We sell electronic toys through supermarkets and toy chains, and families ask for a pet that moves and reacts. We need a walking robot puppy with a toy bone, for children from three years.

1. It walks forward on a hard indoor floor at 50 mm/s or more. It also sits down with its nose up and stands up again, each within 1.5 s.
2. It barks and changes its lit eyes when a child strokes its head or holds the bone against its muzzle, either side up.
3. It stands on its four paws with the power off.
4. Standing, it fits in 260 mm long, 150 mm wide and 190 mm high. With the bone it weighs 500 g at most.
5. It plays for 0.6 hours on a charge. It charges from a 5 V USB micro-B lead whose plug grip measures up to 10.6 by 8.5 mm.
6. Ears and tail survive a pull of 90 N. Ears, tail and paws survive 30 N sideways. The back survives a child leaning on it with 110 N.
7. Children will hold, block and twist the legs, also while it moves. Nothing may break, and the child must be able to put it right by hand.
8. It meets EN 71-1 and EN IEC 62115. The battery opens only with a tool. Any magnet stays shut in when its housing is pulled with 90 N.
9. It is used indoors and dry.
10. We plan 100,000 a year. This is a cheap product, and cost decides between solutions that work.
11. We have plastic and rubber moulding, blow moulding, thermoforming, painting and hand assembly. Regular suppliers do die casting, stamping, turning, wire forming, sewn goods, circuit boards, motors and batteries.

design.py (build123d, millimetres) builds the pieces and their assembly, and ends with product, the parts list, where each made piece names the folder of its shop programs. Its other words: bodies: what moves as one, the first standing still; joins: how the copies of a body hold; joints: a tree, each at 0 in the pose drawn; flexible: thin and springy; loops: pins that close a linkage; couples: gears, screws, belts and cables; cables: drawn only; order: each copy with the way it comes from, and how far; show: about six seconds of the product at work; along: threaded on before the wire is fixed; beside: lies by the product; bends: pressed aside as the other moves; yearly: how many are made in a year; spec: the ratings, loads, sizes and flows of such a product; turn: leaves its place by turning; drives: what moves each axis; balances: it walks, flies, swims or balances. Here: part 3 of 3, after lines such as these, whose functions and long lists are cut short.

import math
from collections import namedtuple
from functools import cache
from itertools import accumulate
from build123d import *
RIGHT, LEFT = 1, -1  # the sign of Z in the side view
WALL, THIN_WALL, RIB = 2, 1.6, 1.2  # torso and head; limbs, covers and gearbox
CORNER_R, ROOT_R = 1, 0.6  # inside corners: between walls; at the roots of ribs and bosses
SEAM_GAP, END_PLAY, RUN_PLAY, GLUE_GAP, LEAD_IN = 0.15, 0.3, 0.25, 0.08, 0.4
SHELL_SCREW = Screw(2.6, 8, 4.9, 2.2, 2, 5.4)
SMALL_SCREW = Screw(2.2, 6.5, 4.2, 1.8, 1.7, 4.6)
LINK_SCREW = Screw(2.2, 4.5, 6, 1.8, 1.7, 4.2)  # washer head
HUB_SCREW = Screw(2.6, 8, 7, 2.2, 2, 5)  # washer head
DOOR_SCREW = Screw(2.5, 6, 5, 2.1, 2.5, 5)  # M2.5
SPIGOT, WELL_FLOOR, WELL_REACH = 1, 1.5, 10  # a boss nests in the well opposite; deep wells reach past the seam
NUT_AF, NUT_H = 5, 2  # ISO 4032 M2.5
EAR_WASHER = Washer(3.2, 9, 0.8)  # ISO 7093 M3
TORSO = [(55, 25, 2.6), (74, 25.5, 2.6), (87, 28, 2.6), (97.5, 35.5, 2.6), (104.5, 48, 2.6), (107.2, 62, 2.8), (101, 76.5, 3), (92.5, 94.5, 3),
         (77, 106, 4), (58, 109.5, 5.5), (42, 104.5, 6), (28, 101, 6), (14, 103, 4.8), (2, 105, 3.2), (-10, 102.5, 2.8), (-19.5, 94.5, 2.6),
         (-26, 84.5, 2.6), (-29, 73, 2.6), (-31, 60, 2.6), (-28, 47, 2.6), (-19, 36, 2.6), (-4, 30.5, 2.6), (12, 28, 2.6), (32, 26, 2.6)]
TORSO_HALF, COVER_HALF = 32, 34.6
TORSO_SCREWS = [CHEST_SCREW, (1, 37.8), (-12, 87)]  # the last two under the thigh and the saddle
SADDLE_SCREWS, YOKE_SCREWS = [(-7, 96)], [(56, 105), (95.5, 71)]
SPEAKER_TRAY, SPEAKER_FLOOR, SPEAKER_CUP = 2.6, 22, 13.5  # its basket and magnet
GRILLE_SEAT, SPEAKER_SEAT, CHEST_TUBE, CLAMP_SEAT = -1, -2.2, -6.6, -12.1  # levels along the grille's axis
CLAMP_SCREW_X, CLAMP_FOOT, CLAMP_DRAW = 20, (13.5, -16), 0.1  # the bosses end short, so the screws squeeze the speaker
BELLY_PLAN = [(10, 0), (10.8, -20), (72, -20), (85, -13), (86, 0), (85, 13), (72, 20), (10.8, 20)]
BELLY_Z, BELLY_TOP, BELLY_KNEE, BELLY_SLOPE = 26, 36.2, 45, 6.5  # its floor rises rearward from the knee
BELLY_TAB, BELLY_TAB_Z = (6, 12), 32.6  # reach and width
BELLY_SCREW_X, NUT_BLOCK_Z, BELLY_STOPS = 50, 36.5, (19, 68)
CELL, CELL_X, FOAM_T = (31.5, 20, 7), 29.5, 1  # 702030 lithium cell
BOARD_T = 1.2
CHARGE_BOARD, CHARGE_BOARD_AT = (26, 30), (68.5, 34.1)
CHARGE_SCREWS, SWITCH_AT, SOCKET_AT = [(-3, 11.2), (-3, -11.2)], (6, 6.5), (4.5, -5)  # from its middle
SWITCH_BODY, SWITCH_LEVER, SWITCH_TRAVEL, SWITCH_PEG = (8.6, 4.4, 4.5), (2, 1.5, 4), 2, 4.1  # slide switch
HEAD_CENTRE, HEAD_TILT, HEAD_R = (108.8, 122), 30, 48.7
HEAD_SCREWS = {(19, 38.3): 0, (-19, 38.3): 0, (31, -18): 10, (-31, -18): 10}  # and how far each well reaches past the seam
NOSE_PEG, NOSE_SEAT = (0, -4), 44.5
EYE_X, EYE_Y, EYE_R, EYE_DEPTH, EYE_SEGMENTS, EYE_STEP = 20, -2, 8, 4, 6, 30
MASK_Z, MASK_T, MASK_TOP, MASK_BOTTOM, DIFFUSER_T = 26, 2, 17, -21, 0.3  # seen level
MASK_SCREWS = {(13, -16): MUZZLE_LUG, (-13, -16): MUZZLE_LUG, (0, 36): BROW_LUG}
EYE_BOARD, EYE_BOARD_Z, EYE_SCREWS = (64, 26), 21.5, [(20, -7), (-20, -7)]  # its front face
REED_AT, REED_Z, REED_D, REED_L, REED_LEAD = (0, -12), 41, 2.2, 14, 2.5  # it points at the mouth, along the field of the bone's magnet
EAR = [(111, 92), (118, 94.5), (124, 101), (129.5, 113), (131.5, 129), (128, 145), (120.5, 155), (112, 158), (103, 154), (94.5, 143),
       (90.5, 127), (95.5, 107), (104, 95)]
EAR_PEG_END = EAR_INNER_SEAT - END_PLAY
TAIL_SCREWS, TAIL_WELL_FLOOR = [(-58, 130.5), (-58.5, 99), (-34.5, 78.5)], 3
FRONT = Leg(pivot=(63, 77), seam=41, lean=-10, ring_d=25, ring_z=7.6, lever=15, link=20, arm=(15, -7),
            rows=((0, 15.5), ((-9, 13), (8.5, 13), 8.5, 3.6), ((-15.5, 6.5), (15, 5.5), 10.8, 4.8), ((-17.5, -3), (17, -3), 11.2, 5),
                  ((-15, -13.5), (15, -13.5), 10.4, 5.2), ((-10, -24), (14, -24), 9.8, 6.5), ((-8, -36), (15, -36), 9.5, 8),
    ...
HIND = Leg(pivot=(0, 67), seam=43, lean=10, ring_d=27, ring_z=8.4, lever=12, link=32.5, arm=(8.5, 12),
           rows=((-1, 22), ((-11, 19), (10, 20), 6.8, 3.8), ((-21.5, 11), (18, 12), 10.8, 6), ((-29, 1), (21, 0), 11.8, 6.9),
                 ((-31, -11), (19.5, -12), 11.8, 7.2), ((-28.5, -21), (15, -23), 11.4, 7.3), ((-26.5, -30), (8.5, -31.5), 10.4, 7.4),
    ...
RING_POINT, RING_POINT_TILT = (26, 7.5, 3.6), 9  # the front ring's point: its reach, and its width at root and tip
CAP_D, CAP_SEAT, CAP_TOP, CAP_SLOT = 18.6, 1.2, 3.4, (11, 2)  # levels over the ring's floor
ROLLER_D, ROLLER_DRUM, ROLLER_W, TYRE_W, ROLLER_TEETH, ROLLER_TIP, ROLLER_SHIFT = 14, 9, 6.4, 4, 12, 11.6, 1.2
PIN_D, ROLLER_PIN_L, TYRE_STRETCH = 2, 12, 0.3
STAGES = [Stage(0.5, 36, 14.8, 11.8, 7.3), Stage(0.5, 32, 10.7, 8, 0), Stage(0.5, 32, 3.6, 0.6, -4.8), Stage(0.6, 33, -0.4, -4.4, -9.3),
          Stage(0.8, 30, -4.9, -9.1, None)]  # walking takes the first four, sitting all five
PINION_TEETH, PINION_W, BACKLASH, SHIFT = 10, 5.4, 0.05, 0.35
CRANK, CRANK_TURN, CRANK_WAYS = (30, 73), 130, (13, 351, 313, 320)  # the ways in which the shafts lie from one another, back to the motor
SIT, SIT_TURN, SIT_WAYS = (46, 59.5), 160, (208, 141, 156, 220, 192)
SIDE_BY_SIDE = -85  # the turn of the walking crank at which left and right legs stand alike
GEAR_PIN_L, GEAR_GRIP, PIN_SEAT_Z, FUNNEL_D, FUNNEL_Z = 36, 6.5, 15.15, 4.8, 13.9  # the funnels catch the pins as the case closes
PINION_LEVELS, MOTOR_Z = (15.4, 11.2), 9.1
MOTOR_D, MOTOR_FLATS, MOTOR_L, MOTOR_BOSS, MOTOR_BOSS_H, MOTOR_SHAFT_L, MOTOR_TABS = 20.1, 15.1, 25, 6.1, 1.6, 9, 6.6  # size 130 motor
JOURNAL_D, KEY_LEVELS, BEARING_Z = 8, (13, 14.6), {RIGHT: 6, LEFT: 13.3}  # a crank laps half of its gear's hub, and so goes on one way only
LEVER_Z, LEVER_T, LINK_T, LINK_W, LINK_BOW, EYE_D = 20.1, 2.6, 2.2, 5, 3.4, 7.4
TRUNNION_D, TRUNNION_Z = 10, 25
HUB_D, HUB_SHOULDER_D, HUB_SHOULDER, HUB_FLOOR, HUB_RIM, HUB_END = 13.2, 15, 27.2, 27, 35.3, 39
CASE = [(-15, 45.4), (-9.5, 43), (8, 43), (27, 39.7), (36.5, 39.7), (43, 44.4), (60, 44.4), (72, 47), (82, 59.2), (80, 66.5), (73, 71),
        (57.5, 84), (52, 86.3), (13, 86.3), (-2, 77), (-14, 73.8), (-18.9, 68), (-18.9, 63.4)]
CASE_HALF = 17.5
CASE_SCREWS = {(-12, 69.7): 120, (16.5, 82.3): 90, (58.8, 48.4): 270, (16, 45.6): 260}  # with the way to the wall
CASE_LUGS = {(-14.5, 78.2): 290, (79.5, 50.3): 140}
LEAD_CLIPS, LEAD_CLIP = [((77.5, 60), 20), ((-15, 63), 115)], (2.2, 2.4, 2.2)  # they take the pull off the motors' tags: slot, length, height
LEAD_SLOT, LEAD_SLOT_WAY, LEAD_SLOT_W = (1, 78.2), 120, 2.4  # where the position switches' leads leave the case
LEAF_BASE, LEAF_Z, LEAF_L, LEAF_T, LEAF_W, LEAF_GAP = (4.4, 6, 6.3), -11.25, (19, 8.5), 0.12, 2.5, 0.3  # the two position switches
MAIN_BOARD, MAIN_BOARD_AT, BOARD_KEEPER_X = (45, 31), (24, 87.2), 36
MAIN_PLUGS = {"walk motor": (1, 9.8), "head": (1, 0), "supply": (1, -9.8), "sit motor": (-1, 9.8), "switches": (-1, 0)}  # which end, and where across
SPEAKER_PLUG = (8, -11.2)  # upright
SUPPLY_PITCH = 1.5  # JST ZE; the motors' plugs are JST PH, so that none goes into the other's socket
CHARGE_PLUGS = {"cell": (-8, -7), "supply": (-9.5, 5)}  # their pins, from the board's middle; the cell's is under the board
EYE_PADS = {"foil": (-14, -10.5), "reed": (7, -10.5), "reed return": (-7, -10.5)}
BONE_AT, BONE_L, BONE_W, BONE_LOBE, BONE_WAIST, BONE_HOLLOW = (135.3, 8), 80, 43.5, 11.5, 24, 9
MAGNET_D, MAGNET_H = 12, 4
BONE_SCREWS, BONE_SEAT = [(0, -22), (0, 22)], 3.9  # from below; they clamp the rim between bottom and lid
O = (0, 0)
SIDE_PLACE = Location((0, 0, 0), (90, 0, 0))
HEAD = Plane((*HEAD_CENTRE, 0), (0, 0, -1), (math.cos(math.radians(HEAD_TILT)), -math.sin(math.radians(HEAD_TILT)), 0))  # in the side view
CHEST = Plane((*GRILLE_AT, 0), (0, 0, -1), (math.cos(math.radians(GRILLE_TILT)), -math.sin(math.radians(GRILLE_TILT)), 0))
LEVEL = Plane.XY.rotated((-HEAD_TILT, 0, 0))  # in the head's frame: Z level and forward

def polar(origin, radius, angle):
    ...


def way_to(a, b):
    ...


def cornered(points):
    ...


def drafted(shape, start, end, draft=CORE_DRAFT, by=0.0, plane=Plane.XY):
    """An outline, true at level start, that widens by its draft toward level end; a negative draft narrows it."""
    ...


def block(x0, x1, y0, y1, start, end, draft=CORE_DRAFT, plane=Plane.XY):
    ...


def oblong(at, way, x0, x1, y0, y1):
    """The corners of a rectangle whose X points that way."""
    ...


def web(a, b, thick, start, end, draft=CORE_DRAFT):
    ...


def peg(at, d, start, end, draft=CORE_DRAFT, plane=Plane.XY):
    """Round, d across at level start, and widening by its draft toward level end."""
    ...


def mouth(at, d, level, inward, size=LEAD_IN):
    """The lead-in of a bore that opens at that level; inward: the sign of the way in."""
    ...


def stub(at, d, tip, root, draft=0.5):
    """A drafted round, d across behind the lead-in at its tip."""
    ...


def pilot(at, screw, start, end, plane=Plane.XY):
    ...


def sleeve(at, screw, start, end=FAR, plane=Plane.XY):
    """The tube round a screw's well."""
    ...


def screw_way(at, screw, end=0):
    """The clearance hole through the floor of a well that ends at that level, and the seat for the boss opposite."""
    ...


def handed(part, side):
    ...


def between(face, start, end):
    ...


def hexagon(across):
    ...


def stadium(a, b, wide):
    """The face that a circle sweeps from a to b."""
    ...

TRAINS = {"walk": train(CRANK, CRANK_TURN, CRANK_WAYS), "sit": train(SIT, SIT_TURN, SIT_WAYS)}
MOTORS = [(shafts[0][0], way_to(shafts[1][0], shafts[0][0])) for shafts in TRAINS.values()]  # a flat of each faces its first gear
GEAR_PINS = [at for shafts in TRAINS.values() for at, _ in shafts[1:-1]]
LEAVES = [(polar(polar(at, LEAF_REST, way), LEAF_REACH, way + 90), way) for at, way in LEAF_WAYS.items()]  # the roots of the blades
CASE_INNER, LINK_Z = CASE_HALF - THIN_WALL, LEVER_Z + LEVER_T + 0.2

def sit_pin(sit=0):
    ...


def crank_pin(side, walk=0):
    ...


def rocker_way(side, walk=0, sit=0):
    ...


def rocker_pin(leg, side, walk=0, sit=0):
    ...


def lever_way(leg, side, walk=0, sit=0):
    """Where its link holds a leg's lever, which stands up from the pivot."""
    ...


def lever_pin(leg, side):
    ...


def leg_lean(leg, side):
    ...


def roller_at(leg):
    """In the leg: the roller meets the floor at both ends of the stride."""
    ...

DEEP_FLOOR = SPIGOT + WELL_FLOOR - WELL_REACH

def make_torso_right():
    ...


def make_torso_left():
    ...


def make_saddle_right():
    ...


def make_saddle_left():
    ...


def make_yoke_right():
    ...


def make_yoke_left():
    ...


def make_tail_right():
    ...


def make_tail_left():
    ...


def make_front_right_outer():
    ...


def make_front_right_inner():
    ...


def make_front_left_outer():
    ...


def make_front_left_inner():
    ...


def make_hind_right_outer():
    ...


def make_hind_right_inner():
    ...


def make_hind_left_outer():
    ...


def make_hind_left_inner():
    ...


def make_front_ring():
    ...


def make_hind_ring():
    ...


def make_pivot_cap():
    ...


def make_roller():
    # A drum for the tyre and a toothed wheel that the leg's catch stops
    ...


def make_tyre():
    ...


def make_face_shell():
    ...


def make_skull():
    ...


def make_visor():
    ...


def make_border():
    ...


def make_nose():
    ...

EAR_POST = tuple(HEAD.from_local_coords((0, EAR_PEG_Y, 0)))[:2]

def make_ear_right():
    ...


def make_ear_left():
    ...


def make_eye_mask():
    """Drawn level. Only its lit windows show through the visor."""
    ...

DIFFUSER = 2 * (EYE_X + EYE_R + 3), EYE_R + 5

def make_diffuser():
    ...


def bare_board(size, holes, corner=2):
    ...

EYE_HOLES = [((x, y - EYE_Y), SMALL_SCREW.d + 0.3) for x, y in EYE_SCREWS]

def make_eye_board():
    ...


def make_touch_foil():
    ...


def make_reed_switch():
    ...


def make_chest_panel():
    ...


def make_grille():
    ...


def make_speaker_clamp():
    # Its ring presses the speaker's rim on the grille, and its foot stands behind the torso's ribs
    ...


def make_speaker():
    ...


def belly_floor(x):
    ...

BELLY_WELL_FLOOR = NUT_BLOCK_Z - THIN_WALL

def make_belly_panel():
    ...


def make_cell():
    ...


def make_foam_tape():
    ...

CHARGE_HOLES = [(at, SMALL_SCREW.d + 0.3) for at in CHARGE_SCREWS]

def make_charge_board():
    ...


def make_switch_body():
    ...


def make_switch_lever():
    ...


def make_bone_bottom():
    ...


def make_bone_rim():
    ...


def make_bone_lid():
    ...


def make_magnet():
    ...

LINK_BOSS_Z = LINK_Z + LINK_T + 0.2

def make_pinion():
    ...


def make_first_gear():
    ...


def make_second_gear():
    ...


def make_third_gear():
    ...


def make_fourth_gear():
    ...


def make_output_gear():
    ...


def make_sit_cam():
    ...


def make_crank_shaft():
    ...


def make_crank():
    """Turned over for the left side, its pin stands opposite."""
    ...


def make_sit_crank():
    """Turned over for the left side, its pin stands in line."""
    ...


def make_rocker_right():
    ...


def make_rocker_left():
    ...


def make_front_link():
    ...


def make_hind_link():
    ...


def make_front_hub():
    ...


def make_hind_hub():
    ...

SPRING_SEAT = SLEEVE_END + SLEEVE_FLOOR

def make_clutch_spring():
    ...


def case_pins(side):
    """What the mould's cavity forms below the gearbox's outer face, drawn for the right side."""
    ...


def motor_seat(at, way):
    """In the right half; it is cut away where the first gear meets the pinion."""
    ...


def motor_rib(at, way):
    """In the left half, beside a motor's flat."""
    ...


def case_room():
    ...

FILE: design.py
def case_half(side):
    # The main board slides in from the right, over a ledge and into a slot in the left half
    (x, y), (long, across) = MAIN_BOARD_AT, MAIN_BOARD
    top, slot_end = (y + BOARD_T, CASE_HALF) if side == RIGHT else (y + 3, across / 2 + SEAM_GAP)
    pin_bore, pin_boss, bearing = PIN_D + 0.1, PIN_D + 2 * RIB + 0.2, JOURNAL_D + 0.3
    with BuildPart() as half:
        add(drafted(cornered(CASE), 0, CASE_HALF))
        with BuildSketch(Plane.XY.offset(CASE_INNER)):  # the ears for the shoulder, the board and the torso's posts
            add([stadium(polar(FRONT.pivot, 8, 230), FRONT.pivot, HUB_SHOULDER_D - 0.6),
                 *(stadium(at, polar(at, 5, way), 6.6) for at, way in CASE_LUGS.items() if side == LEFT)])
            Polygon((x - long / 2 - THIN_WALL, 75), (x + long / 2 + THIN_WALL, 75), (x + long / 2 + THIN_WALL, top),
                    (x - long / 2 - THIN_WALL, top), align=None)
        extrude(amount=THIN_WALL)
        add(block(x - long / 2 - THIN_WALL, x + long / 2 + THIN_WALL, y - 1.4, top, CASE_INNER - 1.6, CASE_INNER, 0))  # the board's rail
        fillet(half.edges().sort_by_distance((x, y - 0.8, CASE_INNER - 1.6))[0], ROOT_R)
        add([case_room(), block(x - long / 2 - SEAM_GAP, x + long / 2 + SEAM_GAP, y, y + BOARD_T + 0.2, 0, slot_end, 0)], mode=Mode.SUBTRACT)
        add([*(stub(leg.pivot, TRUNNION_D, TRUNNION_Z, CASE_HALF) for leg in (FRONT, HIND)),
             *(peg(at, JOURNAL_D + 3.2, BEARING_Z[side], CASE_INNER) for at in (CRANK, SIT)),
             *(motor_rib(at, way + 180) for at, way in MOTORS if side == LEFT)])
        fillet(half.edges(Select.LAST).filter_by(lambda edge: CASE_INNER - 0.01 < edge.center().Z < CASE_HALF + 0.01), ROOT_R)
        add([peg(at, pin_boss, CASE_HALF, GEAR_PIN_L / 2 + 1.4, 0) for at in GEAR_PINS])
        if side == RIGHT:
            add([*(stub(at, SMALL_SCREW.boss - 0.1, -SPIGOT, CASE_INNER) for at in CASE_SCREWS),
                 *(web(polar(at, 1.3, way), polar(at, 3.7, way), 3.2, 0, CASE_INNER) for at, way in CASE_SCREWS.items()),
                 *(peg(at, pin_boss, PIN_SEAT_Z, CASE_INNER, 0) for at in GEAR_PINS), *(motor_seat(*motor) for motor in MOTORS)])
            add([*(pilot(at, SMALL_SCREW, -SPIGOT, CASE_INNER) for at in CASE_SCREWS),
                 *(mouth(at, pin_bore, PIN_SEAT_Z, 1, 0.2) for at in GEAR_PINS)], mode=Mode.SUBTRACT)
        else:
            (slot, run, proud), (wide, high, _) = LEAD_CLIP, LEAF_BASE
            add([*(sleeve(at, SMALL_SCREW, 0, CASE_INNER) for at in CASE_SCREWS),
                 *(peg(at, FUNNEL_D + 1.4, FUNNEL_Z, CASE_INNER) for at in GEAR_PINS),
                 *(motor_rib(at, way) for at, way in MOTORS),
                 *(drafted(oblong(at, way + turn, -run / 2, run / 2, slot / 2, slot / 2 + RIB), CASE_HALF, CASE_HALF + proud, 0)
                   for at, way in LEAD_CLIPS for turn in (0, 180)),
                 *(drafted(oblong(at, way, -wide / 2, wide / 2, 0, high), CASE_INNER - 2.2, CASE_INNER, 0, -RIB) for at, way in LEAVES)])
            add([*(way for at in CASE_SCREWS for way in (*screw_way(at, SMALL_SCREW), mouth(at, SMALL_SCREW.boss + SEAM_GAP, 0, 1, 0.3))),
                 *(peg(at, SHELL_SCREW.d + 0.3, CASE_INNER, CASE_HALF, 0) for at in CASE_LUGS),
                 *(mouth(at, pin_bore, FUNNEL_Z, 1, (FUNNEL_D - pin_bore) / 2) for at in GEAR_PINS),
                 *(drafted(oblong(at, way, -wide / 2, wide / 2, 0, high), CASE_INNER - 2.2, CASE_INNER, 0, -GLUE_GAP) for at, way in LEAVES),
                 web(polar(LEAD_SLOT, -3, LEAD_SLOT_WAY), polar(LEAD_SLOT, 3, LEAD_SLOT_WAY), LEAD_SLOT_W, -LEAF_Z + 2, 0)], mode=Mode.SUBTRACT)
            for at, way in MOTORS:  # holes for the rear bearing and the tags
                add([peg(at, MOTOR_BOSS + 0.1, CASE_INNER, CASE_HALF, 0), mouth(at, MOTOR_BOSS + 0.1, CASE_INNER, 1, 0.6),
                     *(peg(polar(at, MOTOR_TABS + 0.3, way + turn), 4, CASE_INNER, CASE_HALF, 0) for turn in (90, 270))], mode=Mode.SUBTRACT)
        add([*case_pins(side), *(peg(at, pin_bore, FUNNEL_Z, GEAR_PIN_L / 2 + 0.2, 0) for at in GEAR_PINS),
             *(peg(leg.pivot, TRUNNION_D - 3.2, CASE_HALF, TRUNNION_Z) for leg in (FRONT, HIND)),
             *(way for at in (CRANK, SIT) for way in (peg(at, bearing, CASE_HALF, BEARING_Z[side], 0.5), mouth(at, bearing, BEARING_Z[side], 1, 0.6)))],
            mode=Mode.SUBTRACT)
    return handed(half.part, side)


def make_gearbox_right():
    return case_half(RIGHT)


def make_gearbox_left():
    return case_half(LEFT)


def make_main_board():
    return bare_board(MAIN_BOARD, [], 1)


# Bought parts


def make_motor():
    with BuildPart() as motor:  # can, end cap, two bearing bosses and two tags; its flats face along X
        for less, start, end in ((0, 0, 5 - MOTOR_L), (1, 5 - MOTOR_L, -MOTOR_L)):
            with BuildSketch(Plane.XY.offset(start)):
                Circle((MOTOR_D - less) / 2)
                Rectangle(MOTOR_FLATS - less, MOTOR_D, mode=Mode.INTERSECT)
            extrude(amount=end - start)
        fillet(motor.faces().sort_by(Axis.Z)[-1].edges(), 0.9)
        add(peg(O, MOTOR_BOSS, -MOTOR_L - 1.5, MOTOR_BOSS_H, 0))
        with Locations((0, MOTOR_TABS, -MOTOR_L), (0, -MOTOR_TABS, -MOTOR_L)):
            Box(2, 0.4, 3, align=(Align.CENTER, Align.CENTER, Align.MAX))
        add(peg(O, PIN_D + 0.04, -2.6, MOTOR_BOSS_H, 0), mode=Mode.SUBTRACT)
    return motor.part


def pin(d, start, end):
    with BuildPart() as steel:
        add(peg(O, d, start, end, 0))
        chamfer(steel.edges().filter_by(GeomType.CIRCLE), d / 10)
    return steel.part


def make_leaf_switch():
    """Its base, the contact leaf behind the blade, and two solder tags."""
    (wide, high, deep), levels = LEAF_BASE, (LEAF_Z - LEAF_W / 2, LEAF_Z + LEAF_W / 2)
    with BuildPart() as switch:
        add(block(-wide / 2, wide / 2, 0, high, -CASE_INNER, deep - CASE_INNER, 0))
        add(block(LEAF_T / 2 + LEAF_GAP, 1.5 * LEAF_T + LEAF_GAP, -LEAF_L[1], 0, *levels, 0))
        add([block(x - LEAF_T, x + LEAF_T, high, high + 2, *levels, 0) for x in (-0.9, 0.9)])
    return switch.part


def make_switch_blade():
    with BuildPart() as blade:
        add(block(-LEAF_T / 2, LEAF_T / 2, -LEAF_L[0], 0, LEAF_Z - LEAF_W / 2, LEAF_Z + LEAF_W / 2, 0))
    return blade.part


def screw(size, point=True):
    """A pan head with a cross recess."""
    r, head, tip = size.d / 2, size.head / 2, (0.25, 0.8 * size.d) if point else (size.d / 2 - 0.3, 0.3)
    with BuildPart() as steel:
        with BuildSketch(Plane.XZ):
            with BuildLine():
                Polyline((0.6 * head, size.high), (0, size.high), (0, -size.length), (tip[0], -size.length), (r, tip[1] - size.length), (r, 0),
                         (head, 0), (head, 0.45 * size.high))
                TangentArc((head, 0.45 * size.high), (0.6 * head, size.high), tangent=(0, 1))
            make_face()
        revolve(axis=Axis.Z)
        with BuildSketch(Plane.XY.offset(size.high)):
            Rectangle(size.d, 0.6)
            Rectangle(0.6, size.d)
        extrude(amount=-0.55 * size.high, mode=Mode.SUBTRACT)
    return steel.part


def make_nut():
    with BuildPart() as nut:
        add(between(hexagon(NUT_AF), 0, NUT_H))
        Hole(DOOR_SCREW.d / 2)
    return nut.part


def washer(size):
    with BuildPart() as steel:
        add(peg(O, size.d, 0, size.thick, 0))
        Hole(size.bore / 2)
    return steel.part


# Places

SIDES, LEGS = {"right": RIGHT, "left": LEFT}, {"front": FRONT, "hind": HIND}
FOUR = [(leg, side) for leg in LEGS.values() for side in SIDES.values()]
OVER = Rot(180, 0, 0)
HEAD_PLACE, CHEST_PLACE = SIDE_PLACE * HEAD.location, SIDE_PLACE * CHEST.location
LEVEL_PLACE = HEAD_PLACE * LEVEL.location
EYE_BOARD_PLACE = LEVEL_PLACE * Pos(0, EYE_Y, EYE_BOARD_Z - BOARD_T)
MAIN_BOARD_PLACE = Pos(MAIN_BOARD_AT[0], 0, MAIN_BOARD_AT[1])
CHARGE_BOARD_PLACE = Pos(CHARGE_BOARD_AT[0], 0, CHARGE_BOARD_AT[1])
SWITCH_PLACE = CHARGE_BOARD_PLACE * Location((*SWITCH_AT, 0), (0, 0, 90)) * OVER
CELL_PLACE = Location((CELL_X, 0, belly_floor(CELL_X) + THIN_WALL), (0, BELLY_SLOPE, 0)) * Pos(CELL[0] / 2 - 4.5, 0, FOAM_T)
FOIL_PLACE = SIDE_PLACE * Location((*HEAD_CENTRE, 0), (-90, 0, 0))
BONE_PLACE = Pos(*BONE_AT, 0)


def at_level(at, z=0.0, turn=0.0):
    return SIDE_PLACE * Location((*at, z), (0, 0, turn))


def outward(at, z, side, turn=0.0):
    """A place whose Z points out to that side."""
    return at_level(at, side * z, turn) * (Location() if side == RIGHT else OVER)


def leg_place(leg, side):
    return at_level(leg.pivot, side * leg.seam, leg_lean(leg, side))


def on_leg(leg, side, at, z, turn=0.0):
    return leg_place(leg, side) * Location((*at, side * z), (0, 0, turn)) * Rot(0, 0 if side == RIGHT else 180, 0)


def roller_place(leg, side):
    return on_leg(leg, side, roller_at(leg), ROLLER_W / 2) * OVER


def link_place(leg, side):
    ends = (rocker_pin(leg, side), lever_pin(leg, side))[::side]  # end for end on the left, so that a bow lies the same way
    return outward(ends[0], 0, side, way_to(*ends))


def gear_places(number):
    return [at_level(shafts[number][0], 0, shafts[number][1]) for shafts in TRAINS.values()]


MOTOR_PLACES, LEAF_PLACES = [at_level(at, MOTOR_Z, way) for at, way in MOTORS], [at_level(at, 0, way) for at, way in LEAVES]


if __name__ == "__main__":
    shell_screw, small_screw, link_screw = screw(SHELL_SCREW), screw(SMALL_SCREW), screw(LINK_SCREW)

    front_ring, hind_ring, pivot_cap, roller, tyre = make_front_ring(), make_hind_ring(), make_pivot_cap(), make_roller(), make_tyre()
    front_link, hind_link, front_hub, hind_hub = make_front_link(), make_hind_link(), make_front_hub(), make_hind_hub()
    walk_crank, sit_crank, crank_shaft, clutch_spring = make_crank(), make_sit_crank(), make_crank_shaft(), make_clutch_spring()
    pinion, first_gear, second_gear, third_gear = make_pinion(), make_first_gear(), make_second_gear(), make_third_gear()
    roller_pin, gear_pin, motor_shaft = pin(PIN_D, 0, ROLLER_PIN_L), pin(PIN_D, 0, GEAR_PIN_L), pin(PIN_D, -2.5, MOTOR_SHAFT_L)
    motor, leaf_switch, switch_blade, hub_screw = make_motor(), make_leaf_switch(), make_switch_blade(), screw(HUB_SCREW)
    ear_washer, ear_seat = washer(EAR_WASHER), EAR_PEG_END - EAR_WASHER.thick
    assembly = Compound(children=[
        SIDE_PLACE * make_torso_left(),  # Torso left-1
        SIDE_PLACE * make_torso_right(),  # Torso right-1
        *[at_level(at, DEEP_FLOOR) * shell_screw for at in TORSO_SCREWS],  # Torso screw
        SIDE_PLACE * make_saddle_left(),  # Saddle left-1
        SIDE_PLACE * make_saddle_right(),  # Saddle right-1
        SIDE_PLACE * make_yoke_left(),  # Yoke left-1
        SIDE_PLACE * make_yoke_right(),  # Yoke right-1
        *[at_level(at, DEEP_FLOOR) * shell_screw for at in SADDLE_SCREWS + YOKE_SCREWS],  # Cover screw
        SIDE_PLACE * make_tail_left(),  # Tail left-1
        SIDE_PLACE * make_tail_right(),  # Tail right-1
        *[at_level(at, TAIL_WELL_FLOOR) * small_screw for at in TAIL_SCREWS],  # Tail screw
        HEAD_PLACE * make_face_shell(),  # Face shell-1
        HEAD_PLACE * make_skull(),  # Skull-1
        *[HEAD_PLACE * Pos(*at, reach - WELL_FLOOR) * OVER * shell_screw for at, reach in HEAD_SCREWS.items()],  # Head screw
        HEAD_PLACE * make_visor(),  # Visor-1
        HEAD_PLACE * make_border(),  # Visor border-1
        HEAD_PLACE * make_nose(),  # Nose-1
        HEAD_PLACE * Pos(*NOSE_PEG, NOSE_SEAT) * OVER * small_screw,  # Nose screw-1
        SIDE_PLACE * make_ear_right(),  # Ear right-1
        SIDE_PLACE * make_ear_left(),  # Ear left-1
        *[outward(EAR_POST, ear_seat, side) * ear_washer for side in SIDES.values()],  # Ear washer
        *[outward(EAR_POST, ear_seat, side) * OVER * shell_screw for side in SIDES.values()],  # Ear screw
        LEVEL_PLACE * make_eye_mask(),  # Eye mask-1
        LEVEL_PLACE * Pos(0, EYE_Y + DIFFUSER[1] / 2 - 1.5, MASK_Z - DIFFUSER_T) * make_diffuser(),  # Diffuser-1
        EYE_BOARD_PLACE * make_eye_board(),  # Eye board-1
        *[EYE_BOARD_PLACE * Pos(*at, 0) * OVER * small_screw for at, _ in EYE_HOLES],  # Eye board screw
        *[HEAD_PLACE * Pos(*at, lug.seat - THIN_WALL) * OVER * small_screw for at, lug in MASK_SCREWS.items()],  # Mask screw
        HEAD_PLACE * Pos(*REED_AT, REED_Z) * make_reed_switch(),  # Reed switch-1
        FOIL_PLACE * make_touch_foil(),  # Touch foil-1
        CHEST_PLACE * make_chest_panel(),  # Chest panel-1
        CHEST_PLACE * make_grille(),  # Grille-1
        CHEST_PLACE * Pos(0, 0, SPEAKER_SEAT) * make_speaker(),  # Speaker-1
        CHEST_PLACE * make_speaker_clamp(),  # Speaker clamp-1
        *[CHEST_PLACE * Pos(x, 0, CLAMP_SEAT - THIN_WALL - 0.4) * OVER * small_screw for x in (-CLAMP_SCREW_X, CLAMP_SCREW_X)],  # Clamp screw
        make_belly_panel(),  # Belly panel-1
        Pos(BELLY_SCREW_X, 0, BELLY_WELL_FLOOR) * OVER * screw(DOOR_SCREW, point=False),  # Belly screw-1
        Location((BELLY_SCREW_X, 0, NUT_BLOCK_Z + THIN_WALL), (0, 0, 90)) * make_nut(),  # Belly nut-1
        CELL_PLACE * make_foam_tape(),  # Foam tape-1
        CELL_PLACE * make_cell(),  # Cell-1
        CHARGE_BOARD_PLACE * make_charge_board(),  # Charge board-1
        *[CHARGE_BOARD_PLACE * Pos(*at, BOARD_T) * small_screw for at, _ in CHARGE_HOLES],  # Charge board screw
        SWITCH_PLACE * make_switch_body(),  # Power switch-1
        SWITCH_PLACE * make_switch_lever(),  # Power switch lever-1
        SIDE_PLACE * make_gearbox_right(),  # Gearbox right-1
        SIDE_PLACE * make_gearbox_left(),  # Gearbox left-1
        *[outward(at, SPIGOT + WELL_FLOOR, LEFT) * small_screw for at in CASE_SCREWS],  # Gearbox screw
        *[at_level(at, -CASE_INNER) * shell_screw for at in CASE_LUGS],  # Lug screw
        MAIN_BOARD_PLACE * make_main_board(),  # Main board-1
        *[place * leaf_switch for place in LEAF_PLACES],  # Leaf switch
        *[place * switch_blade for place in LEAF_PLACES],  # Switch blade
        *[place * motor for place in MOTOR_PLACES],  # Motor
        *[place * motor_shaft for place in MOTOR_PLACES],  # Motor shaft
        *[place * pinion for place in gear_places(0)],  # Pinion
        *[place * first_gear for place in gear_places(1)],  # First gear
        *[place * second_gear for place in gear_places(2)],  # Second gear
        *[place * third_gear for place in gear_places(3)],  # Third gear
        gear_places(4)[0] * make_output_gear(),  # Output gear-1
        gear_places(4)[1] * make_fourth_gear(),  # Fourth gear-1
        at_level(SIT, 0, SIT_TURN) * make_sit_cam(),  # Sit cam-1
        *[at_level(at, -GEAR_PIN_L / 2) * gear_pin for at in GEAR_PINS],  # Gear pin
        *[place * crank_shaft for place in gear_places(-1)],  # Crank shaft
        *[outward(CRANK, 0, side, CRANK_TURN) * walk_crank for side in SIDES.values()],  # Crank
        *[outward(SIT, 0, side, SIT_TURN) * sit_crank for side in SIDES.values()],  # Sit crank
        at_level(sit_pin(), 0, rocker_way(RIGHT)) * make_rocker_right(),  # Rocker right-1
        at_level(sit_pin(), 0, rocker_way(LEFT)) * make_rocker_left(),  # Rocker left-1
        *[outward(sit_pin(), LINK_BOSS_Z, side) * link_screw for side in SIDES.values()],  # Crank screw
        *[link_place(FRONT, side) * front_link for side in SIDES.values()],  # Front link
        *[link_place(HIND, side) * hind_link for side in SIDES.values()],  # Hind link
        *[outward(rocker_pin(leg, side), LINK_BOSS_Z, side) * link_screw for leg, side in FOUR],  # Rocker screw
        *[outward(lever_pin(leg, side), LINK_BOSS_Z, side) * link_screw for leg, side in FOUR],  # Lever screw
        *[outward(FRONT.pivot, 0, side, lever_way(FRONT, side)) * front_hub for side in SIDES.values()],  # Front hub
        *[outward(HIND.pivot, 0, side, lever_way(HIND, side)) * hind_hub for side in SIDES.values()],  # Hind hub
        *[outward(leg.pivot, SPRING_SEAT, side) * clutch_spring for leg, side in FOUR],  # Clutch spring
        *[outward(leg.pivot, HUB_END, side) * hub_screw for leg, side in FOUR],  # Hub screw
        leg_place(FRONT, RIGHT) * make_front_right_outer(),  # Front right outer shell-1
        leg_place(FRONT, RIGHT) * make_front_right_inner(),  # Front right inner shell-1
        leg_place(FRONT, LEFT) * make_front_left_outer(),  # Front left outer shell-1
        leg_place(FRONT, LEFT) * make_front_left_inner(),  # Front left inner shell-1
        leg_place(HIND, RIGHT) * make_hind_right_outer(),  # Hind right outer shell-1
        leg_place(HIND, RIGHT) * make_hind_right_inner(),  # Hind right inner shell-1
        leg_place(HIND, LEFT) * make_hind_left_outer(),  # Hind left outer shell-1
        leg_place(HIND, LEFT) * make_hind_left_inner(),  # Hind left inner shell-1
        *[on_leg(leg, side, at, -SPIGOT - WELL_FLOOR) * OVER * small_screw for leg, side in FOUR for at in leg.screws],  # Leg screw
        *[on_leg(FRONT, side, O, FRONT.ring_z, RING_POINT_TILT) * front_ring for side in SIDES.values()],  # Front ring
        *[on_leg(HIND, side, O, HIND.ring_z) * hind_ring for side in SIDES.values()],  # Hind ring
        *[on_leg(leg, side, O, leg.ring_z + CAP_SEAT) * pivot_cap for leg, side in FOUR],  # Pivot cap
        *[roller_place(leg, side) * roller for leg, side in FOUR],  # Roller
        *[roller_place(leg, side) * Pos(0, 0, ROLLER_W - TYRE_W) * tyre for leg, side in FOUR],  # Tyre
        *[roller_place(leg, side) * Pos(0, 0, (ROLLER_W - ROLLER_PIN_L) / 2) * roller_pin for leg, side in FOUR],  # Roller pin
        BONE_PLACE * make_bone_bottom(),  # Bone bottom-1
        BONE_PLACE * make_bone_rim(),  # Bone rim-1
        BONE_PLACE * make_bone_lid(),  # Bone lid-1
        BONE_PLACE * Pos(0, 0, THIN_WALL) * make_magnet(),  # Magnet-1
        *[BONE_PLACE * Pos(*at, BONE_SEAT - WELL_FLOOR) * OVER * small_screw for at in BONE_SCREWS],  # Bone screw
    ])


# The product

WHITE, BLUE, LIGHT_BLUE, BLACK = "#f2f2ee plastic", "#1233c4 plastic", "#1a6fe0 plastic", "#111114 plastic"
ACETAL, NATURAL = "acetal (POM)", "#ece6d2 plastic"
UP, DOWN, FORWARD, BACK, TO_LEFT, TO_RIGHT = [0, 0, 1], [0, 0, -1], [1, 0, 0], [-1, 0, 0], [0, 1, 0], [0, -1, 0]
OUT = {RIGHT: TO_RIGHT, LEFT: TO_LEFT}
LIMBS = [(f"{end} {hand}", LEGS[end], SIDES[hand], 2 * j + k + 1, k + 1) for j, end in enumerate(LEGS)
         for k, hand in enumerate(SIDES)]  # with its number of four, and of two
GEARS = {"walk": ["Pinion-1", "First gear-1", "Second gear-1", "Third gear-1", "Output gear-1"],
         "sit": ["Pinion-2", "First gear-2", "Second gear-2", "Third gear-2", "Fourth gear-1", "Sit cam-1"]}
SHAFT_NAMES = {axis: [f"{axis} rotor", *(f"{axis} {gear[:-2].lower()}" for gear in gears[1:-1]), axis] for axis, gears in GEARS.items()}
CLUSTERS = [(name, gear) for axis, gears in GEARS.items() for name, gear in zip(SHAFT_NAMES[axis][1:-1], gears[1:-1])]  # in the order of their pins
MOTOR_RPM, MOTOR_RATED, MOTOR_PER_AMP, MOTOR_IDLE, MESH_YIELD = 10500, 0.0007, 0.0021, 0.15, 0.9  # N m and A
BRIDGE_AMPS = {"walk": 1, "sit": 0.74}  # the limits that the bridge's two sense resistors set


def spot(place, *at):
    return [round(v, 3) for v in (place * Pos(*at)).position]


def world(at, z=0.0):
    return spot(SIDE_PLACE, *at, z)


def heading(place, *way):
    return [round(b - a, 4) for a, b in zip(place.position, (place * Pos(*way)).position)]


def made(names, material, finish, **more):
    return {name: {"folder": name.lower().replace(" ", "_"), "material": material, "finish": finish, **more} for name in names}


def bought(names, what, **more):
    return {name: {"bought": what, **more} for name in names}


def copies(name, *numbers):
    return [f"{name}-{n}" for n in numbers or [1]]


def put(names, way=None, travel=None):
    """One step of the order; a name without a number is the first copy."""
    names = [name if name[0] == "@" or name[-1].isdigit() else f"{name}-1" for name in ([names] if isinstance(names, str) else names)]
    return {"put": names, "from": way, "travel": travel} if way else {"put": names}


def group(name, *steps):
    return {"group": name, "steps": list(steps)}


def hinge(name, on, at, axis, z=0.0, **more):
    return {"name": name, "type": "hinge", "on": on, "moves": name, "at": world(at, z), "axis": axis, **more}


def leg_range(leg, side):
    turns = [lever_way(leg, side, walk, sit) - lever_way(leg, side) for walk in range(0, 360, 10) for sit in range(0, 360, 10)]
    return [round(min(turns)) - 1, round(max(turns)) + 1]


def drive(axis, number):
    stages = STAGES[:len(GEARS[axis]) - 1]
    ratio = math.prod(stage.teeth / PINION_TEETH for stage in stages)
    gain = ratio * MESH_YIELD ** len(stages)
    return {"joint": axis, "by": [f"Motor-{number}", f"Motor shaft-{number}"], "rated": round(MOTOR_RATED * gain, 3),
            "peak": round((BRIDGE_AMPS[axis] - MOTOR_IDLE) * MOTOR_PER_AMP * gain, 3), "speed": round(6 * MOTOR_RPM / ratio)}


def cable(d, colour, *points):
    """Through its points, heading at each from the one before to the one after."""
    ways = [(Vector(*points[min(k + 1, len(points) - 1)]) - Vector(*points[max(k - 1, 0)])).normalized() for k in range(len(points))]
    return {"d": d, "finish": f"{colour} plastic",
            "through": [["frame", [round(v, 2) for v in p], [round(v, 3) for v in way]] for p, way in zip(points, ways)]}


def main_plug(name, across=0.0):
    end, y = MAIN_PLUGS[name]
    return [spot(MAIN_BOARD_PLACE, end * (MAIN_BOARD[0] / 2 + out), y + across, BOARD_T + 1.6) for out in (-1.5, 2.5)]


def cell_plug(across):
    x, y = CHARGE_PLUGS["cell"]
    return [spot(CHARGE_BOARD_PLACE, x - out, y + across, -2.5) for out in (9, 5)]


def supply_plug(across):
    x, y = CHARGE_PLUGS["supply"]
    return [spot(CHARGE_BOARD_PLACE, x + across, y + out, BOARD_T + 2.5) for out in (5, 8)]


def motor_tag(number, way):
    return spot(MOTOR_PLACES[number], 0, way * MOTOR_TABS, -MOTOR_L - 2.5)


def in_lead_clip(number, way):
    (at, along), (slot, run, high) = LEAD_CLIPS[number], LEAD_CLIP
    return [world(polar(polar(at, way * slot / 4, along + 90), end * run / 2, along), -CASE_HALF - high / 2) for end in (-1, 1)]


def over_gearbox(z, start=0):
    """Up the front of the gearbox, toward the main board."""
    return [world(at, z) for at in [(74.5, 45.8), (80, 53), (84, 59.5), (82, 67.2), (74, 73), (65, 81), (56, 88)][start:]]


def leaf_lead(number, way, z, *places):
    """From a position switch's tag, over the gearbox's floor and out through the slot in its wall."""
    slot = [polar(LEAD_SLOT, out, LEAD_SLOT_WAY) for out in (-3, 2.5)]
    return [spot(LEAF_PLACES[number], 0.9 * way, LEAF_BASE[1] + 1.5, LEAF_Z), *(world(at, z) for at in (*places, *slot))]


def eye_pad(name):
    return [spot(EYE_BOARD_PLACE, *EYE_PADS[name], z) for z in (0, -3)]


def reed_lead(end):
    """To the reed switch's front (1) or rear (-1) lead, from the side of the socket's slit."""
    return [spot(HEAD_PLACE, *polar(REED_AT, out, 270), REED_Z + end * (REED_L / 2 + 1.5) - back) for out, back in ((6, 5), (3, 0.8), (0, 0))]


def leg_screws(four):
    each = len(FRONT.screws)
    return copies("Leg screw", *range(each * four - each + 1, each * four + 1))


def leg_steps(name, side, four, two):
    title, end, out, inward = name.capitalize(), name.split()[0].capitalize(), OUT[side], OUT[-side]
    return [group(f"{name} roller", put(f"Roller-{four}"), put(f"Tyre-{four}", inward, 8), put(f"Roller pin-{four}", inward, 14)),
            group(f"{name} leg", put(f"{title} outer shell"), put(f"@{name} roller", inward, 12), put(f"{title} inner shell", inward, 12),
                  put(leg_screws(four), inward, 25)),
            put(f"@{name} leg", out, 30), put(f"Clutch spring-{four}", out, 30), put(f"Hub screw-{four}", out, 25),
            put(f"{end} ring-{two}", out, 10), put(f"Pivot cap-{four}", out, 14)]


FACE_WAY, SKULL_WAY = heading(HEAD_PLACE, 0, 0, 1), heading(HEAD_PLACE, 0, 0, -1)
BEHIND_CHEST, OFF_FLOOR = heading(CHEST_PLACE, 0, 0, -1), heading(CELL_PLACE, 0, 0, 1)
MOTOR_NAME = "small brushed DC motor 130, 3.7 V, 13000 rpm, with knurled shaft and 100 nF suppression capacitors"
SWITCH_NAME, LEAF_NAME = "board-mounted change-over slide switch, 8.6 long, 0.3 A", "leaf switch, normally open, 0.1 A"

product = {
    "name": "Toy robot puppy",
    "yearly": 100000,
    "balances": True,  # it walks, on four paws and without any balance control; it also stands without power
    "pieces": {
        **made(["Torso left", "Torso right", "Belly panel", "Tail left", "Tail right", "Face shell", "Skull", "Ear right", "Ear left", "Grille",
                "Pivot cap", "Bone bottom", "Bone lid"], "ABS", WHITE),
        **made([f"{name.capitalize()} {half} shell" for name, *_ in LIMBS for half in ("outer", "inner")], "ABS", WHITE),
        **made(["Saddle left", "Saddle right", "Yoke left", "Yoke right"], "ABS", BLUE),
        **made(["Visor border", "Front ring", "Hind ring", "Bone rim"], "ABS", LIGHT_BLUE),
        **made(["Nose", "Chest panel", "Eye mask", "Speaker clamp"], "ABS", BLACK),
        **made(["Visor"], "PC", "#0e0844 tinted plastic"),
        **made(["Gearbox right", "Gearbox left"], "ABS", "#c9c9c4 plastic"),
        **made(["First gear", "Third gear", "Sit cam", "Crank", "Sit crank", "Front link", "Hind link", "Roller"], ACETAL, NATURAL),
        **made(["Pinion", "Second gear", "Fourth gear", "Output gear", "Rocker right", "Rocker left", "Front hub", "Hind hub"], "PA6", NATURAL),
        **made(["Tyre"], "rubber", "light grey rubber"),
        **made(["Diffuser"], "PET", "#a8e4ff plastic"),
        **made(["Crank shaft"], "free-cutting steel 11SMnPb30", "steel"),
        **made(["Clutch spring"], "spring steel", "steel"),
        **made(["Main board", "Eye board", "Charge board"], "FR4", "green"),
        **bought(["Torso screw", "Cover screw", "Head screw", "Ear screw", "Lug screw"], "TAPPING 2.6x8", finish="brass"),
        **bought(["Tail screw", "Leg screw", "Nose screw", "Mask screw", "Eye board screw", "Clamp screw", "Charge board screw", "Gearbox screw",
                  "Bone screw"], "TAPPING 2.2x6.5", finish="brass"),
        **bought(["Crank screw", "Rocker screw", "Lever screw"], "washer-head tapping screw 2.2 x 4.5", material="steel", finish="zinc steel",
                 grams=0.4, threads=[{"male": True, "d": LINK_SCREW.d, "pitch": -1, "from": [0, 0, 0], "to": [0, 0, -LINK_SCREW.length]}]),
        **bought(["Hub screw"], "washer-head tapping screw 2.6 x 8", material="steel", finish="zinc steel",
                 grams=0.7, threads=[{"male": True, "d": HUB_SCREW.d, "pitch": -1, "from": [0, 0, 0], "to": [0, 0, -HUB_SCREW.length]}]),
        "Belly screw": {"bought": "ISO7045 M2.5x6"},
        "Belly nut": {"bought": "ISO4032 M2.5"},
        "Ear washer": {"bought": "large or penny washer ISO7093 M3, 9 x 0.8, zinc steel", "material": "steel", "finish": "zinc steel", "grams": 0.35},
        "Gear pin": {"bought": f"ISO2338 {PIN_D}x{GEAR_PIN_L}"},
        "Roller pin": {"bought": f"ISO2338 {PIN_D}x{ROLLER_PIN_L}"},
        "Magnet": {"bought": f"MAGNET {MAGNET_D}x{MAGNET_H}"},
        "Motor": {"bought": MOTOR_NAME, "material": "steel", "finish": "zinc steel", "grams": 16.6},
        "Motor shaft": {"bought": MOTOR_NAME, "material": "steel", "finish": "steel", "grams": 0.3},
        "Speaker": {"bought": "mylar-cone toy loudspeaker, 28 mm round, 5 deep, 8 ohm, 0.5 W", "material": "steel",
                    "finish": "blackened steel", "grams": 5.5},
        "Cell": {"bought": "high-rate lithium polymer pouch cell 702030, 3.7 V, 0.35 Ah, 5C, with protection board and thermistor",
                 "material": "foil pouch, lithium polymer", "finish": "silver foil", "grams": 8.5},
        "Foam tape": {"bought": "double-sided foam tape, 1 mm", "material": "foam", "finish": "dark grey foam", "grams": 0.1},
        "Power switch": {"bought": SWITCH_NAME, "material": "steel", "finish": "zinc steel", "grams": 0.4},
        "Power switch lever": {"bought": SWITCH_NAME, "material": "pom", "finish": BLACK, "grams": 0.04},
        "Leaf switch": {"bought": LEAF_NAME, "material": "PA6", "finish": BLACK, "grams": 0.4},
        "Switch blade": {"bought": LEAF_NAME, "material": "phosphor bronze", "finish": "bronze", "grams": 0.06, "flexible": True},
        "Reed switch": {"bought": "reed switch 2.2 x 14, normally open, 0.5 A, pull-in 10 to 15 AT", "material": "glass", "finish": "clear", "grams": 0.2},
        "Touch foil": {"bought": "self-adhesive copper foil pad 26 x 30, touch sensor", "material": "copper", "finish": "copper",
                       "grams": 0.5, "flexible": True},
    },
    "bodies": {
        "frame": ["Torso left-1"],
        "walk": ["Crank shaft-1", "Output gear-1", *copies("Crank", 1, 2)],
        "sit": ["Crank shaft-2", "Sit cam-1", *copies("Sit crank", 1, 2), *copies("Crank screw", 1, 2)],
        **{name: [gear, f"Gear pin-{n}"] for n, (name, gear) in enumerate(CLUSTERS, 1)},
        **{f"{axis} rotor": [f"Motor shaft-{n}", f"Pinion-{n}"] for n, axis in enumerate(GEARS, 1)},
        **{f"{hand} rocker": [f"Rocker {hand}-1", *copies("Rocker screw", k, k + 2)] for k, hand in enumerate(SIDES, 1)},
        **{f"{name} link": [f"{name.split()[0].capitalize()} link-{two}"] for name, _, _, _, two in LIMBS},
        # A leg is not fast on its hub: the spring holds it in the detent, and it clicks round when it is forced
        **{f"{name} leg": [*(f"{name.capitalize()} {half} shell-1" for half in ("outer", "inner")),
                           *(f"{name.split()[0].capitalize()} {piece}-{two}" for piece in ("hub", "ring")),
                           *(f"{piece}-{four}" for piece in ("Clutch spring", "Hub screw", "Lever screw", "Pivot cap")), *leg_screws(four)]
           for name, _, _, four, two in LIMBS},
        **{f"{name} roller": [f"{piece}-{four}" for piece in ("Roller", "Tyre", "Roller pin")] for name, _, _, four, _ in LIMBS},
        "power switch": ["Power switch lever-1"],
    },
    "joins": [
        ["Visor-1", "Face shell-1", "glue"], ["Visor border-1", "Face shell-1", "glue"], ["Reed switch-1", "Face shell-1", "glue"],
        ["Touch foil-1", "Skull-1", "glue"], ["Diffuser-1", "Eye mask-1", "glue"],
        ["Foam tape-1", "Belly panel-1", "glue"], ["Cell-1", "Foam tape-1", "glue"], ["Power switch-1", "Charge board-1", "solder"],
        *([f"Leaf switch-{n}", "Gearbox left-1", "glue"] for n in (1, 2)),
        # On the crank shafts the hexagon and the keys carry the torque. The cranks grip the shaft's ends, and keep its gear between them.
        *([f"Pinion-{n}", f"Motor shaft-{n}", "press"] for n in (1, 2)),
        *([gear, f"Gear pin-{n}", "press"] for n, (_, gear) in enumerate(CLUSTERS, 1)),
        *([piece, "Crank shaft-1", "press"] for piece in ("Output gear-1", "Crank-1", "Crank-2")),
        *([piece, "Crank shaft-2", "press"] for piece in ("Sit cam-1", "Sit crank-1", "Sit crank-2")),
        # The tyres are stretched over their drums
        *([f"{piece}-{four}", f"Roller-{four}", "press"] for piece in ("Tyre", "Roller pin") for four in (1, 2, 3, 4)),
        *([f"Pivot cap-{four}", f"{name.capitalize()} outer shell-1", "snap"] for name, _, _, four, _ in LIMBS),
        ["Magnet-1", "Bone bottom-1", "glue"], ["Bone rim-1", "Bone bottom-1", "glue"],  # cemented; the two screws draw the lid down on it
    ],
    "joints": [
        *(hinge(name, "frame", at, TO_RIGHT, MOTOR_Z if name.endswith("rotor") else 0)
          for axis, shafts in TRAINS.items() for name, (at, _) in zip(SHAFT_NAMES[axis][::-1], shafts[::-1])),
        *(hinge(f"{hand} rocker", "sit", sit_pin(), TO_RIGHT, side * LINK_Z) for hand, side in SIDES.items()),
        *(hinge(f"{name} link", f"{name.split()[1]} rocker", rocker_pin(leg, side), TO_RIGHT, side * LINK_Z) for name, leg, side, *_ in LIMBS),
        *(hinge(f"{name} leg", "frame", leg.pivot, TO_RIGHT, side * TORSO_HALF, range=leg_range(leg, side)) for name, leg, side, *_ in LIMBS),
        *({"name": f"{name} roller", "type": "turn-slide", "on": f"{name} leg", "moves": f"{name} roller",
           "at": spot(leg_place(leg, side), *roller_at(leg), 0),
           "axis": heading(leg_place(leg, side), 1, 0, 0), "about": TO_LEFT, "range": [0, ROLLER_SHIFT]} for name, leg, side, *_ in LIMBS),
        # Its own detent holds each end.
        {"name": "power switch", "type": "slide", "on": "frame", "moves": "power switch", "at": spot(SWITCH_PLACE, 0, 0, SWITCH_BODY[2]),
         "axis": heading(SWITCH_PLACE, 1, 0, 0), "range": [0, SWITCH_TRAVEL]},
    ],
    "loops": [
        *({"between": [f"{hand} rocker", "walk"], "type": "slot", "at": world(crank_pin(side), side * (LEVER_Z + LEVER_T / 2)), "axis": TO_LEFT,
           "along": heading(at_level(O, 0, rocker_way(side)), 1, 0, 0)} for hand, side in SIDES.items()),
        *({"between": [f"{name} link", f"{name} leg"], "at": world(lever_pin(leg, side), side * (LINK_Z + LINK_T / 2)), "axis": TO_LEFT}
          for name, leg, side, *_ in LIMBS),
    ],
    "couples": [{"follows": SHAFT_NAMES[axis][k], "drive": SHAFT_NAMES[axis][k + 1], "ratio": -STAGES[k].teeth / PINION_TEETH,
                 "between": gears[k:k + 2]} for axis, gears in GEARS.items() for k in reversed(range(len(gears) - 1))],
    "bends": [["Switch blade-1", "Output gear-1"], ["Switch blade-2", "Sit cam-1"]],
    # The motors run one at a time, and the bridge brakes the one that rests. The walk stops with the legs side by side before the dog sits.
    "drives": [drive(axis, number) for number, axis in enumerate(GEARS, 1)],
    # USB rail: 5 V, 0.2 A, from the socket to the charger. Cell: red, black and thermistor leads to the charge board.
    # Cell rail: 3.7 V, 1.4 A at most, through the resettable fuse and the transistor that the slide switch works, to the main board.
    # The switch cuts all loads. 3.3 V rail: controller and voice memory, 30 mA. 2.8 V rail, on the eye board: touch sensor and reed, 1 mA.
    # Walking motor (held to 1 A) and sitting motor (0.74 A): double H-bridge, a red and black pair each. Speaker (0.3 A): amplifier, white pair.
    # Position switches: controller inputs, a pair each. The controller brakes a motor as its switch changes, 7 degrees of crank before its
    # place of rest, and cuts it if the switch has not changed in 3 s.
    # Eyes (50 mA at most), touch foil and reed switch: eye board, six-core flat cable through the neck.
    "cables": [
        *(cable(0.9, colour, spot(CELL_PLACE, 4.5, CHARGE_PLUGS["cell"][1] + y * 0.8, CELL[2] / 2), *cell_plug(y))
          for colour, y in (("red", -2), ("black", 0), ("white", 2))),
        *(cable(1.1, colour, *supply_plug(y), (62.5, 16 - y * 0.6, 38.5), (68, 12 - y, 41), (71, 2 - y, 42.5), *over_gearbox(6 + y)[:4],
                *over_gearbox(9.8 + y, 4), *reversed(main_plug("supply", -y * SUPPLY_PITCH / 2))) for colour, y in (("red", 1), ("black", -1))),
        *(cable(1.1, colour, motor_tag(0, y), *bow, *in_lead_clip(0, y), world((82.6, 62.5 + y * 0.6), -17.6), world((83.4, 65.5), -13 - y * 0.6),
                *over_gearbox(-9.8 - y, 4), *reversed(main_plug("walk motor", y)))
          for colour, y, bow in (("red", 1, [world((74, 61.5), -18.7)]), ("black", -1, [world((71, 56), -18.7)]))),
        *(cable(1.1, colour, motor_tag(1, y), *bow, *in_lead_clip(1, y), world((-17.8 - y * 0.6, 69), -18.8), world((-18.4, 73), -15 - y * 0.6),
                world((-14, 77), -10.8 - y * 0.6), world((-7, 81), -9.8 - y), world((-4.5, 87), -9.8 - y), *reversed(main_plug("sit motor", y)))
          for colour, y, bow in (("red", 1, [world((-12, 54), -18.7)]), ("black", -1, [world((-11.5, 60), -18.7)]))),
        *(cable(0.9, colour, *leaf_lead(number, way, -10.8 - y, *places), world((-4.5, 84), -6 - y), world((-4.5, 88.5), -1.5 - y),
                *reversed(main_plug("switches", y)))
          for colour, number, way, y, places in (("yellow", 0, 1, -1.5, [(6, 72.5)]), ("black", 0, -1, -0.5, [(5.5, 71.5)]),
                                                 ("black", 1, 1, 0.5, [(21, 65), (14, 67.8), (6, 69.5)]),
                                                 ("green", 1, -1, 1.5, [(20.5, 63.8), (14, 67.2), (6, 69)]))),
        *(cable(0.9, "white", *(spot(MAIN_BOARD_PLACE, SPEAKER_PLUG[0] + out, SPEAKER_PLUG[1] + y, BOARD_T + up) for out, up in ((0, 3), (1, 6), (6, 7.5))),
                (50, y - 7, 94), *reversed(over_gearbox(4.5 - y, 4)), world((82, 67.2), 3.5 - y), world((86, 59), 2 - y),
                spot(CHEST_PLACE, y * 2.6, -7, -14), spot(CHEST_PLACE, y * 2.6, -8.9, SPEAKER_SEAT - SPEAKER_TRAY - 1.1)) for y in (-0.5, 0.5)),
        *(cable(0.9, "red" if y < -2 else "grey", *main_plug("head", y), (57, y, 87.5), (65, y, 81), spot(HEAD_PLACE, y, -57.5, -6.5),
                spot(HEAD_PLACE, y, -52, -3), spot(HEAD_PLACE, y, -42, -3),
                spot(EYE_BOARD_PLACE, y, -21, -10), spot(EYE_BOARD_PLACE, y, -EYE_BOARD[1] / 2 - 4, BOARD_T + 0.5),
                spot(EYE_BOARD_PLACE, y, 1.5 - EYE_BOARD[1] / 2, BOARD_T + 1))
          for y in (-2.5, -1.5, -0.5, 0.5, 1.5, 2.5)),
        cable(0.8, "blue", *eye_pad("foil"), (120, -10, 120), (114, -4, 150), spot(FOIL_PLACE, 0, 0, HEAD_R - WALL - 0.2)),
        *(cable(0.8, "orange", *eye_pad(pad), spot(HEAD_PLACE, EYE_PADS[pad][0], -14, 22), *reed_lead(end))
          for pad, end in (("reed", 1), ("reed return", -1))),
    ],
    "order": [
        *(group(f"{axis} motor", put([f"Motor-{n}", f"Motor shaft-{n}"]), put(f"Pinion-{n}", TO_RIGHT, 12)) for n, axis in enumerate(GEARS, 1)),
        *(group(name, put(gear), put(f"Gear pin-{n}", TO_LEFT, 40)) for n, (name, gear) in enumerate(CLUSTERS, 1)),
        *(group(f"{axis} shaft", put(gears[-1]), put(f"Crank shaft-{n}", TO_LEFT, 40)) for n, (axis, gears) in enumerate(GEARS.items(), 1)),
        group("left case", put("Gearbox left"), *(put([f"Leaf switch-{n}", f"Switch blade-{n}"], TO_RIGHT, 25) for n in (1, 2))),
        group("gearbox", put("Gearbox right"),
              *(put(f"@{axis} {name}", TO_LEFT, 45) for name in ("first gear", "motor", "second gear", "third gear") for axis in GEARS),
              *(put(f"@{name}", TO_LEFT, 45) for name in ("walk shaft", "sit fourth gear", "sit shaft", "left case")),
              put(copies("Gearbox screw", 1, 2, 3, 4), TO_LEFT, 30), put("Main board", TO_RIGHT, 45),
              *(step for k, (hand, side) in enumerate(SIDES.items(), 1)
                for step in (put([f"Crank-{k}", f"Sit crank-{k}", f"Front hub-{k}", f"Hind hub-{k}"], OUT[side], 12),
                             put(f"Rocker {hand}", OUT[side], 20), put([f"Front link-{k}", f"Hind link-{k}"], OUT[side], 20),
                             put([f"Crank screw-{k}", *copies("Rocker screw", k, k + 2), *copies("Lever screw", k, k + 2)], OUT[side], 22)))),
        group("eyes", put("Eye mask"), put("Diffuser", BACK, 10), put("Eye board", BACK, 10), put(copies("Eye board screw", 1, 2), BACK, 12)),
        *(group(f"{hand} ear", put(f"Ear {hand}"), put(f"Ear washer-{k}", OUT[-side], 8), put(f"Ear screw-{k}", OUT[-side], 12))
          for k, (hand, side) in enumerate(SIDES.items(), 1)),
        group("skull", put("Skull"), put("Touch foil", heading(HEAD_PLACE, 0, -0.6, 0.8), 45), put("@right ear", FACE_WAY, 50),
              put("@left ear", FACE_WAY, 50)),
        group("head", put("Face shell"), put("Visor", SKULL_WAY, 60), put("Visor border", FACE_WAY, 45), put("Nose", FACE_WAY, 15),
              put("Nose screw", SKULL_WAY, 60), put("Reed switch", SKULL_WAY, 60),
              put("@eyes", SKULL_WAY, 60), put(copies("Mask screw", 1, 2, 3), SKULL_WAY, 50), put("@skull", SKULL_WAY, 60),
              put(copies("Head screw", 1, 2, 3, 4), SKULL_WAY, 60)),
        group("tail", put("Tail left"), put("Tail right", TO_RIGHT, 10), put(copies("Tail screw", 1, 2, 3), TO_RIGHT, 18)),
        group("chest", put("Chest panel"), put("Grille", BEHIND_CHEST, 25), put("Speaker", BEHIND_CHEST, 25), put("Speaker clamp", BEHIND_CHEST, 25),
              put(copies("Clamp screw", 1, 2), BEHIND_CHEST, 15)),
        group("charger", put("Charge board"), put(["Power switch", "Power switch lever"], DOWN, 8)),
        group("belly", put("Belly panel"), put("Foam tape", OFF_FLOOR, 12), put("Cell", OFF_FLOOR, 12), put("@charger", UP, 15),
              put(copies("Charge board screw", 1, 2), UP, 12)),
        put("Torso left"), put("@gearbox", TO_RIGHT, 45), put(copies("Lug screw", 1, 2), TO_RIGHT, 70), put("Belly nut", TO_RIGHT, 45),
        put("@tail", TO_RIGHT, 45), put("@chest", TO_RIGHT, 70), put("@head", TO_RIGHT, 110),
        put("Torso right", TO_RIGHT, 70), put(copies("Torso screw", 1, 2, 3), TO_RIGHT, 55),
        *(put(f"{cover} {hand}", OUT[side], 70) for cover in ("Saddle", "Yoke") for hand, side in reversed(SIDES.items())),
        put(copies("Cover screw", 1, 2, 3), TO_RIGHT, 55),
        {**put("@belly", heading(Rot(0, 12, 0), 1, 0, 0), 30),
         "turn": {"at": [BELLY_PLAN[0][0] - 0.3, 0, BELLY_TAB_Z], "axis": TO_LEFT, "angle": 12}}, put("Belly screw", DOWN, 20),
        *(step for name, _, side, four, two in LIMBS for step in leg_steps(name, side, four, two)),

        group("bone", put("Bone bottom"), put("Magnet", UP, 10), put("Bone rim", UP, 10), put("Bone lid", UP, 12),
              put(copies("Bone screw", 1, 2), DOWN, 10)), put("@bone", FORWARD, 60),
    ],
    "show": [
        {"light": True, "seconds": 0.5},
        {"move": {"walk": 720 + SIDE_BY_SIDE, "sit": 0}, "seconds": 2, "steady": True},
        {"move": {"walk": 720 + SIDE_BY_SIDE, "sit": 180}, "seconds": 1.3},
        {"light": True, "seconds": 0.9},
        {"move": {"walk": 720 + SIDE_BY_SIDE, "sit": 360}, "seconds": 1.3},
    ],
    "beside": ["Bone bottom-1", "Bone rim-1", "Bone lid-1", "Magnet-1", *copies("Bone screw", 1, 2)],
    "spec": {"size": [230, 130, 171], "grams": 450, "volts": 3.7, "watts": 1.8, "run_hours": 0.6, "use": "toy",
             "loads": [{"on": "Ear right-1", "newtons": 90, "way": DOWN, "at": world(EAR[0], 50)},
                       {"on": "Ear right-1", "newtons": 30, "way": TO_RIGHT, "at": world(EAR[0], 50)},
                       {"on": "Tail right-1", "newtons": 90, "way": BACK, "at": world(TAIL_SCREWS[2], 5)},
                       {"on": "Tail right-1", "newtons": 30, "way": TO_LEFT, "at": world(TAIL_SCREWS[0], 5)},
                       {"on": "Hind right outer shell-1", "newtons": 30, "way": TO_LEFT, "at": spot(leg_place(HIND, RIGHT), *HIND.screws[0], 8)},
                       {"on": "Torso left-1", "newtons": 110, "way": DOWN, "at": world(TORSO[11][:2], -1)}]},
}
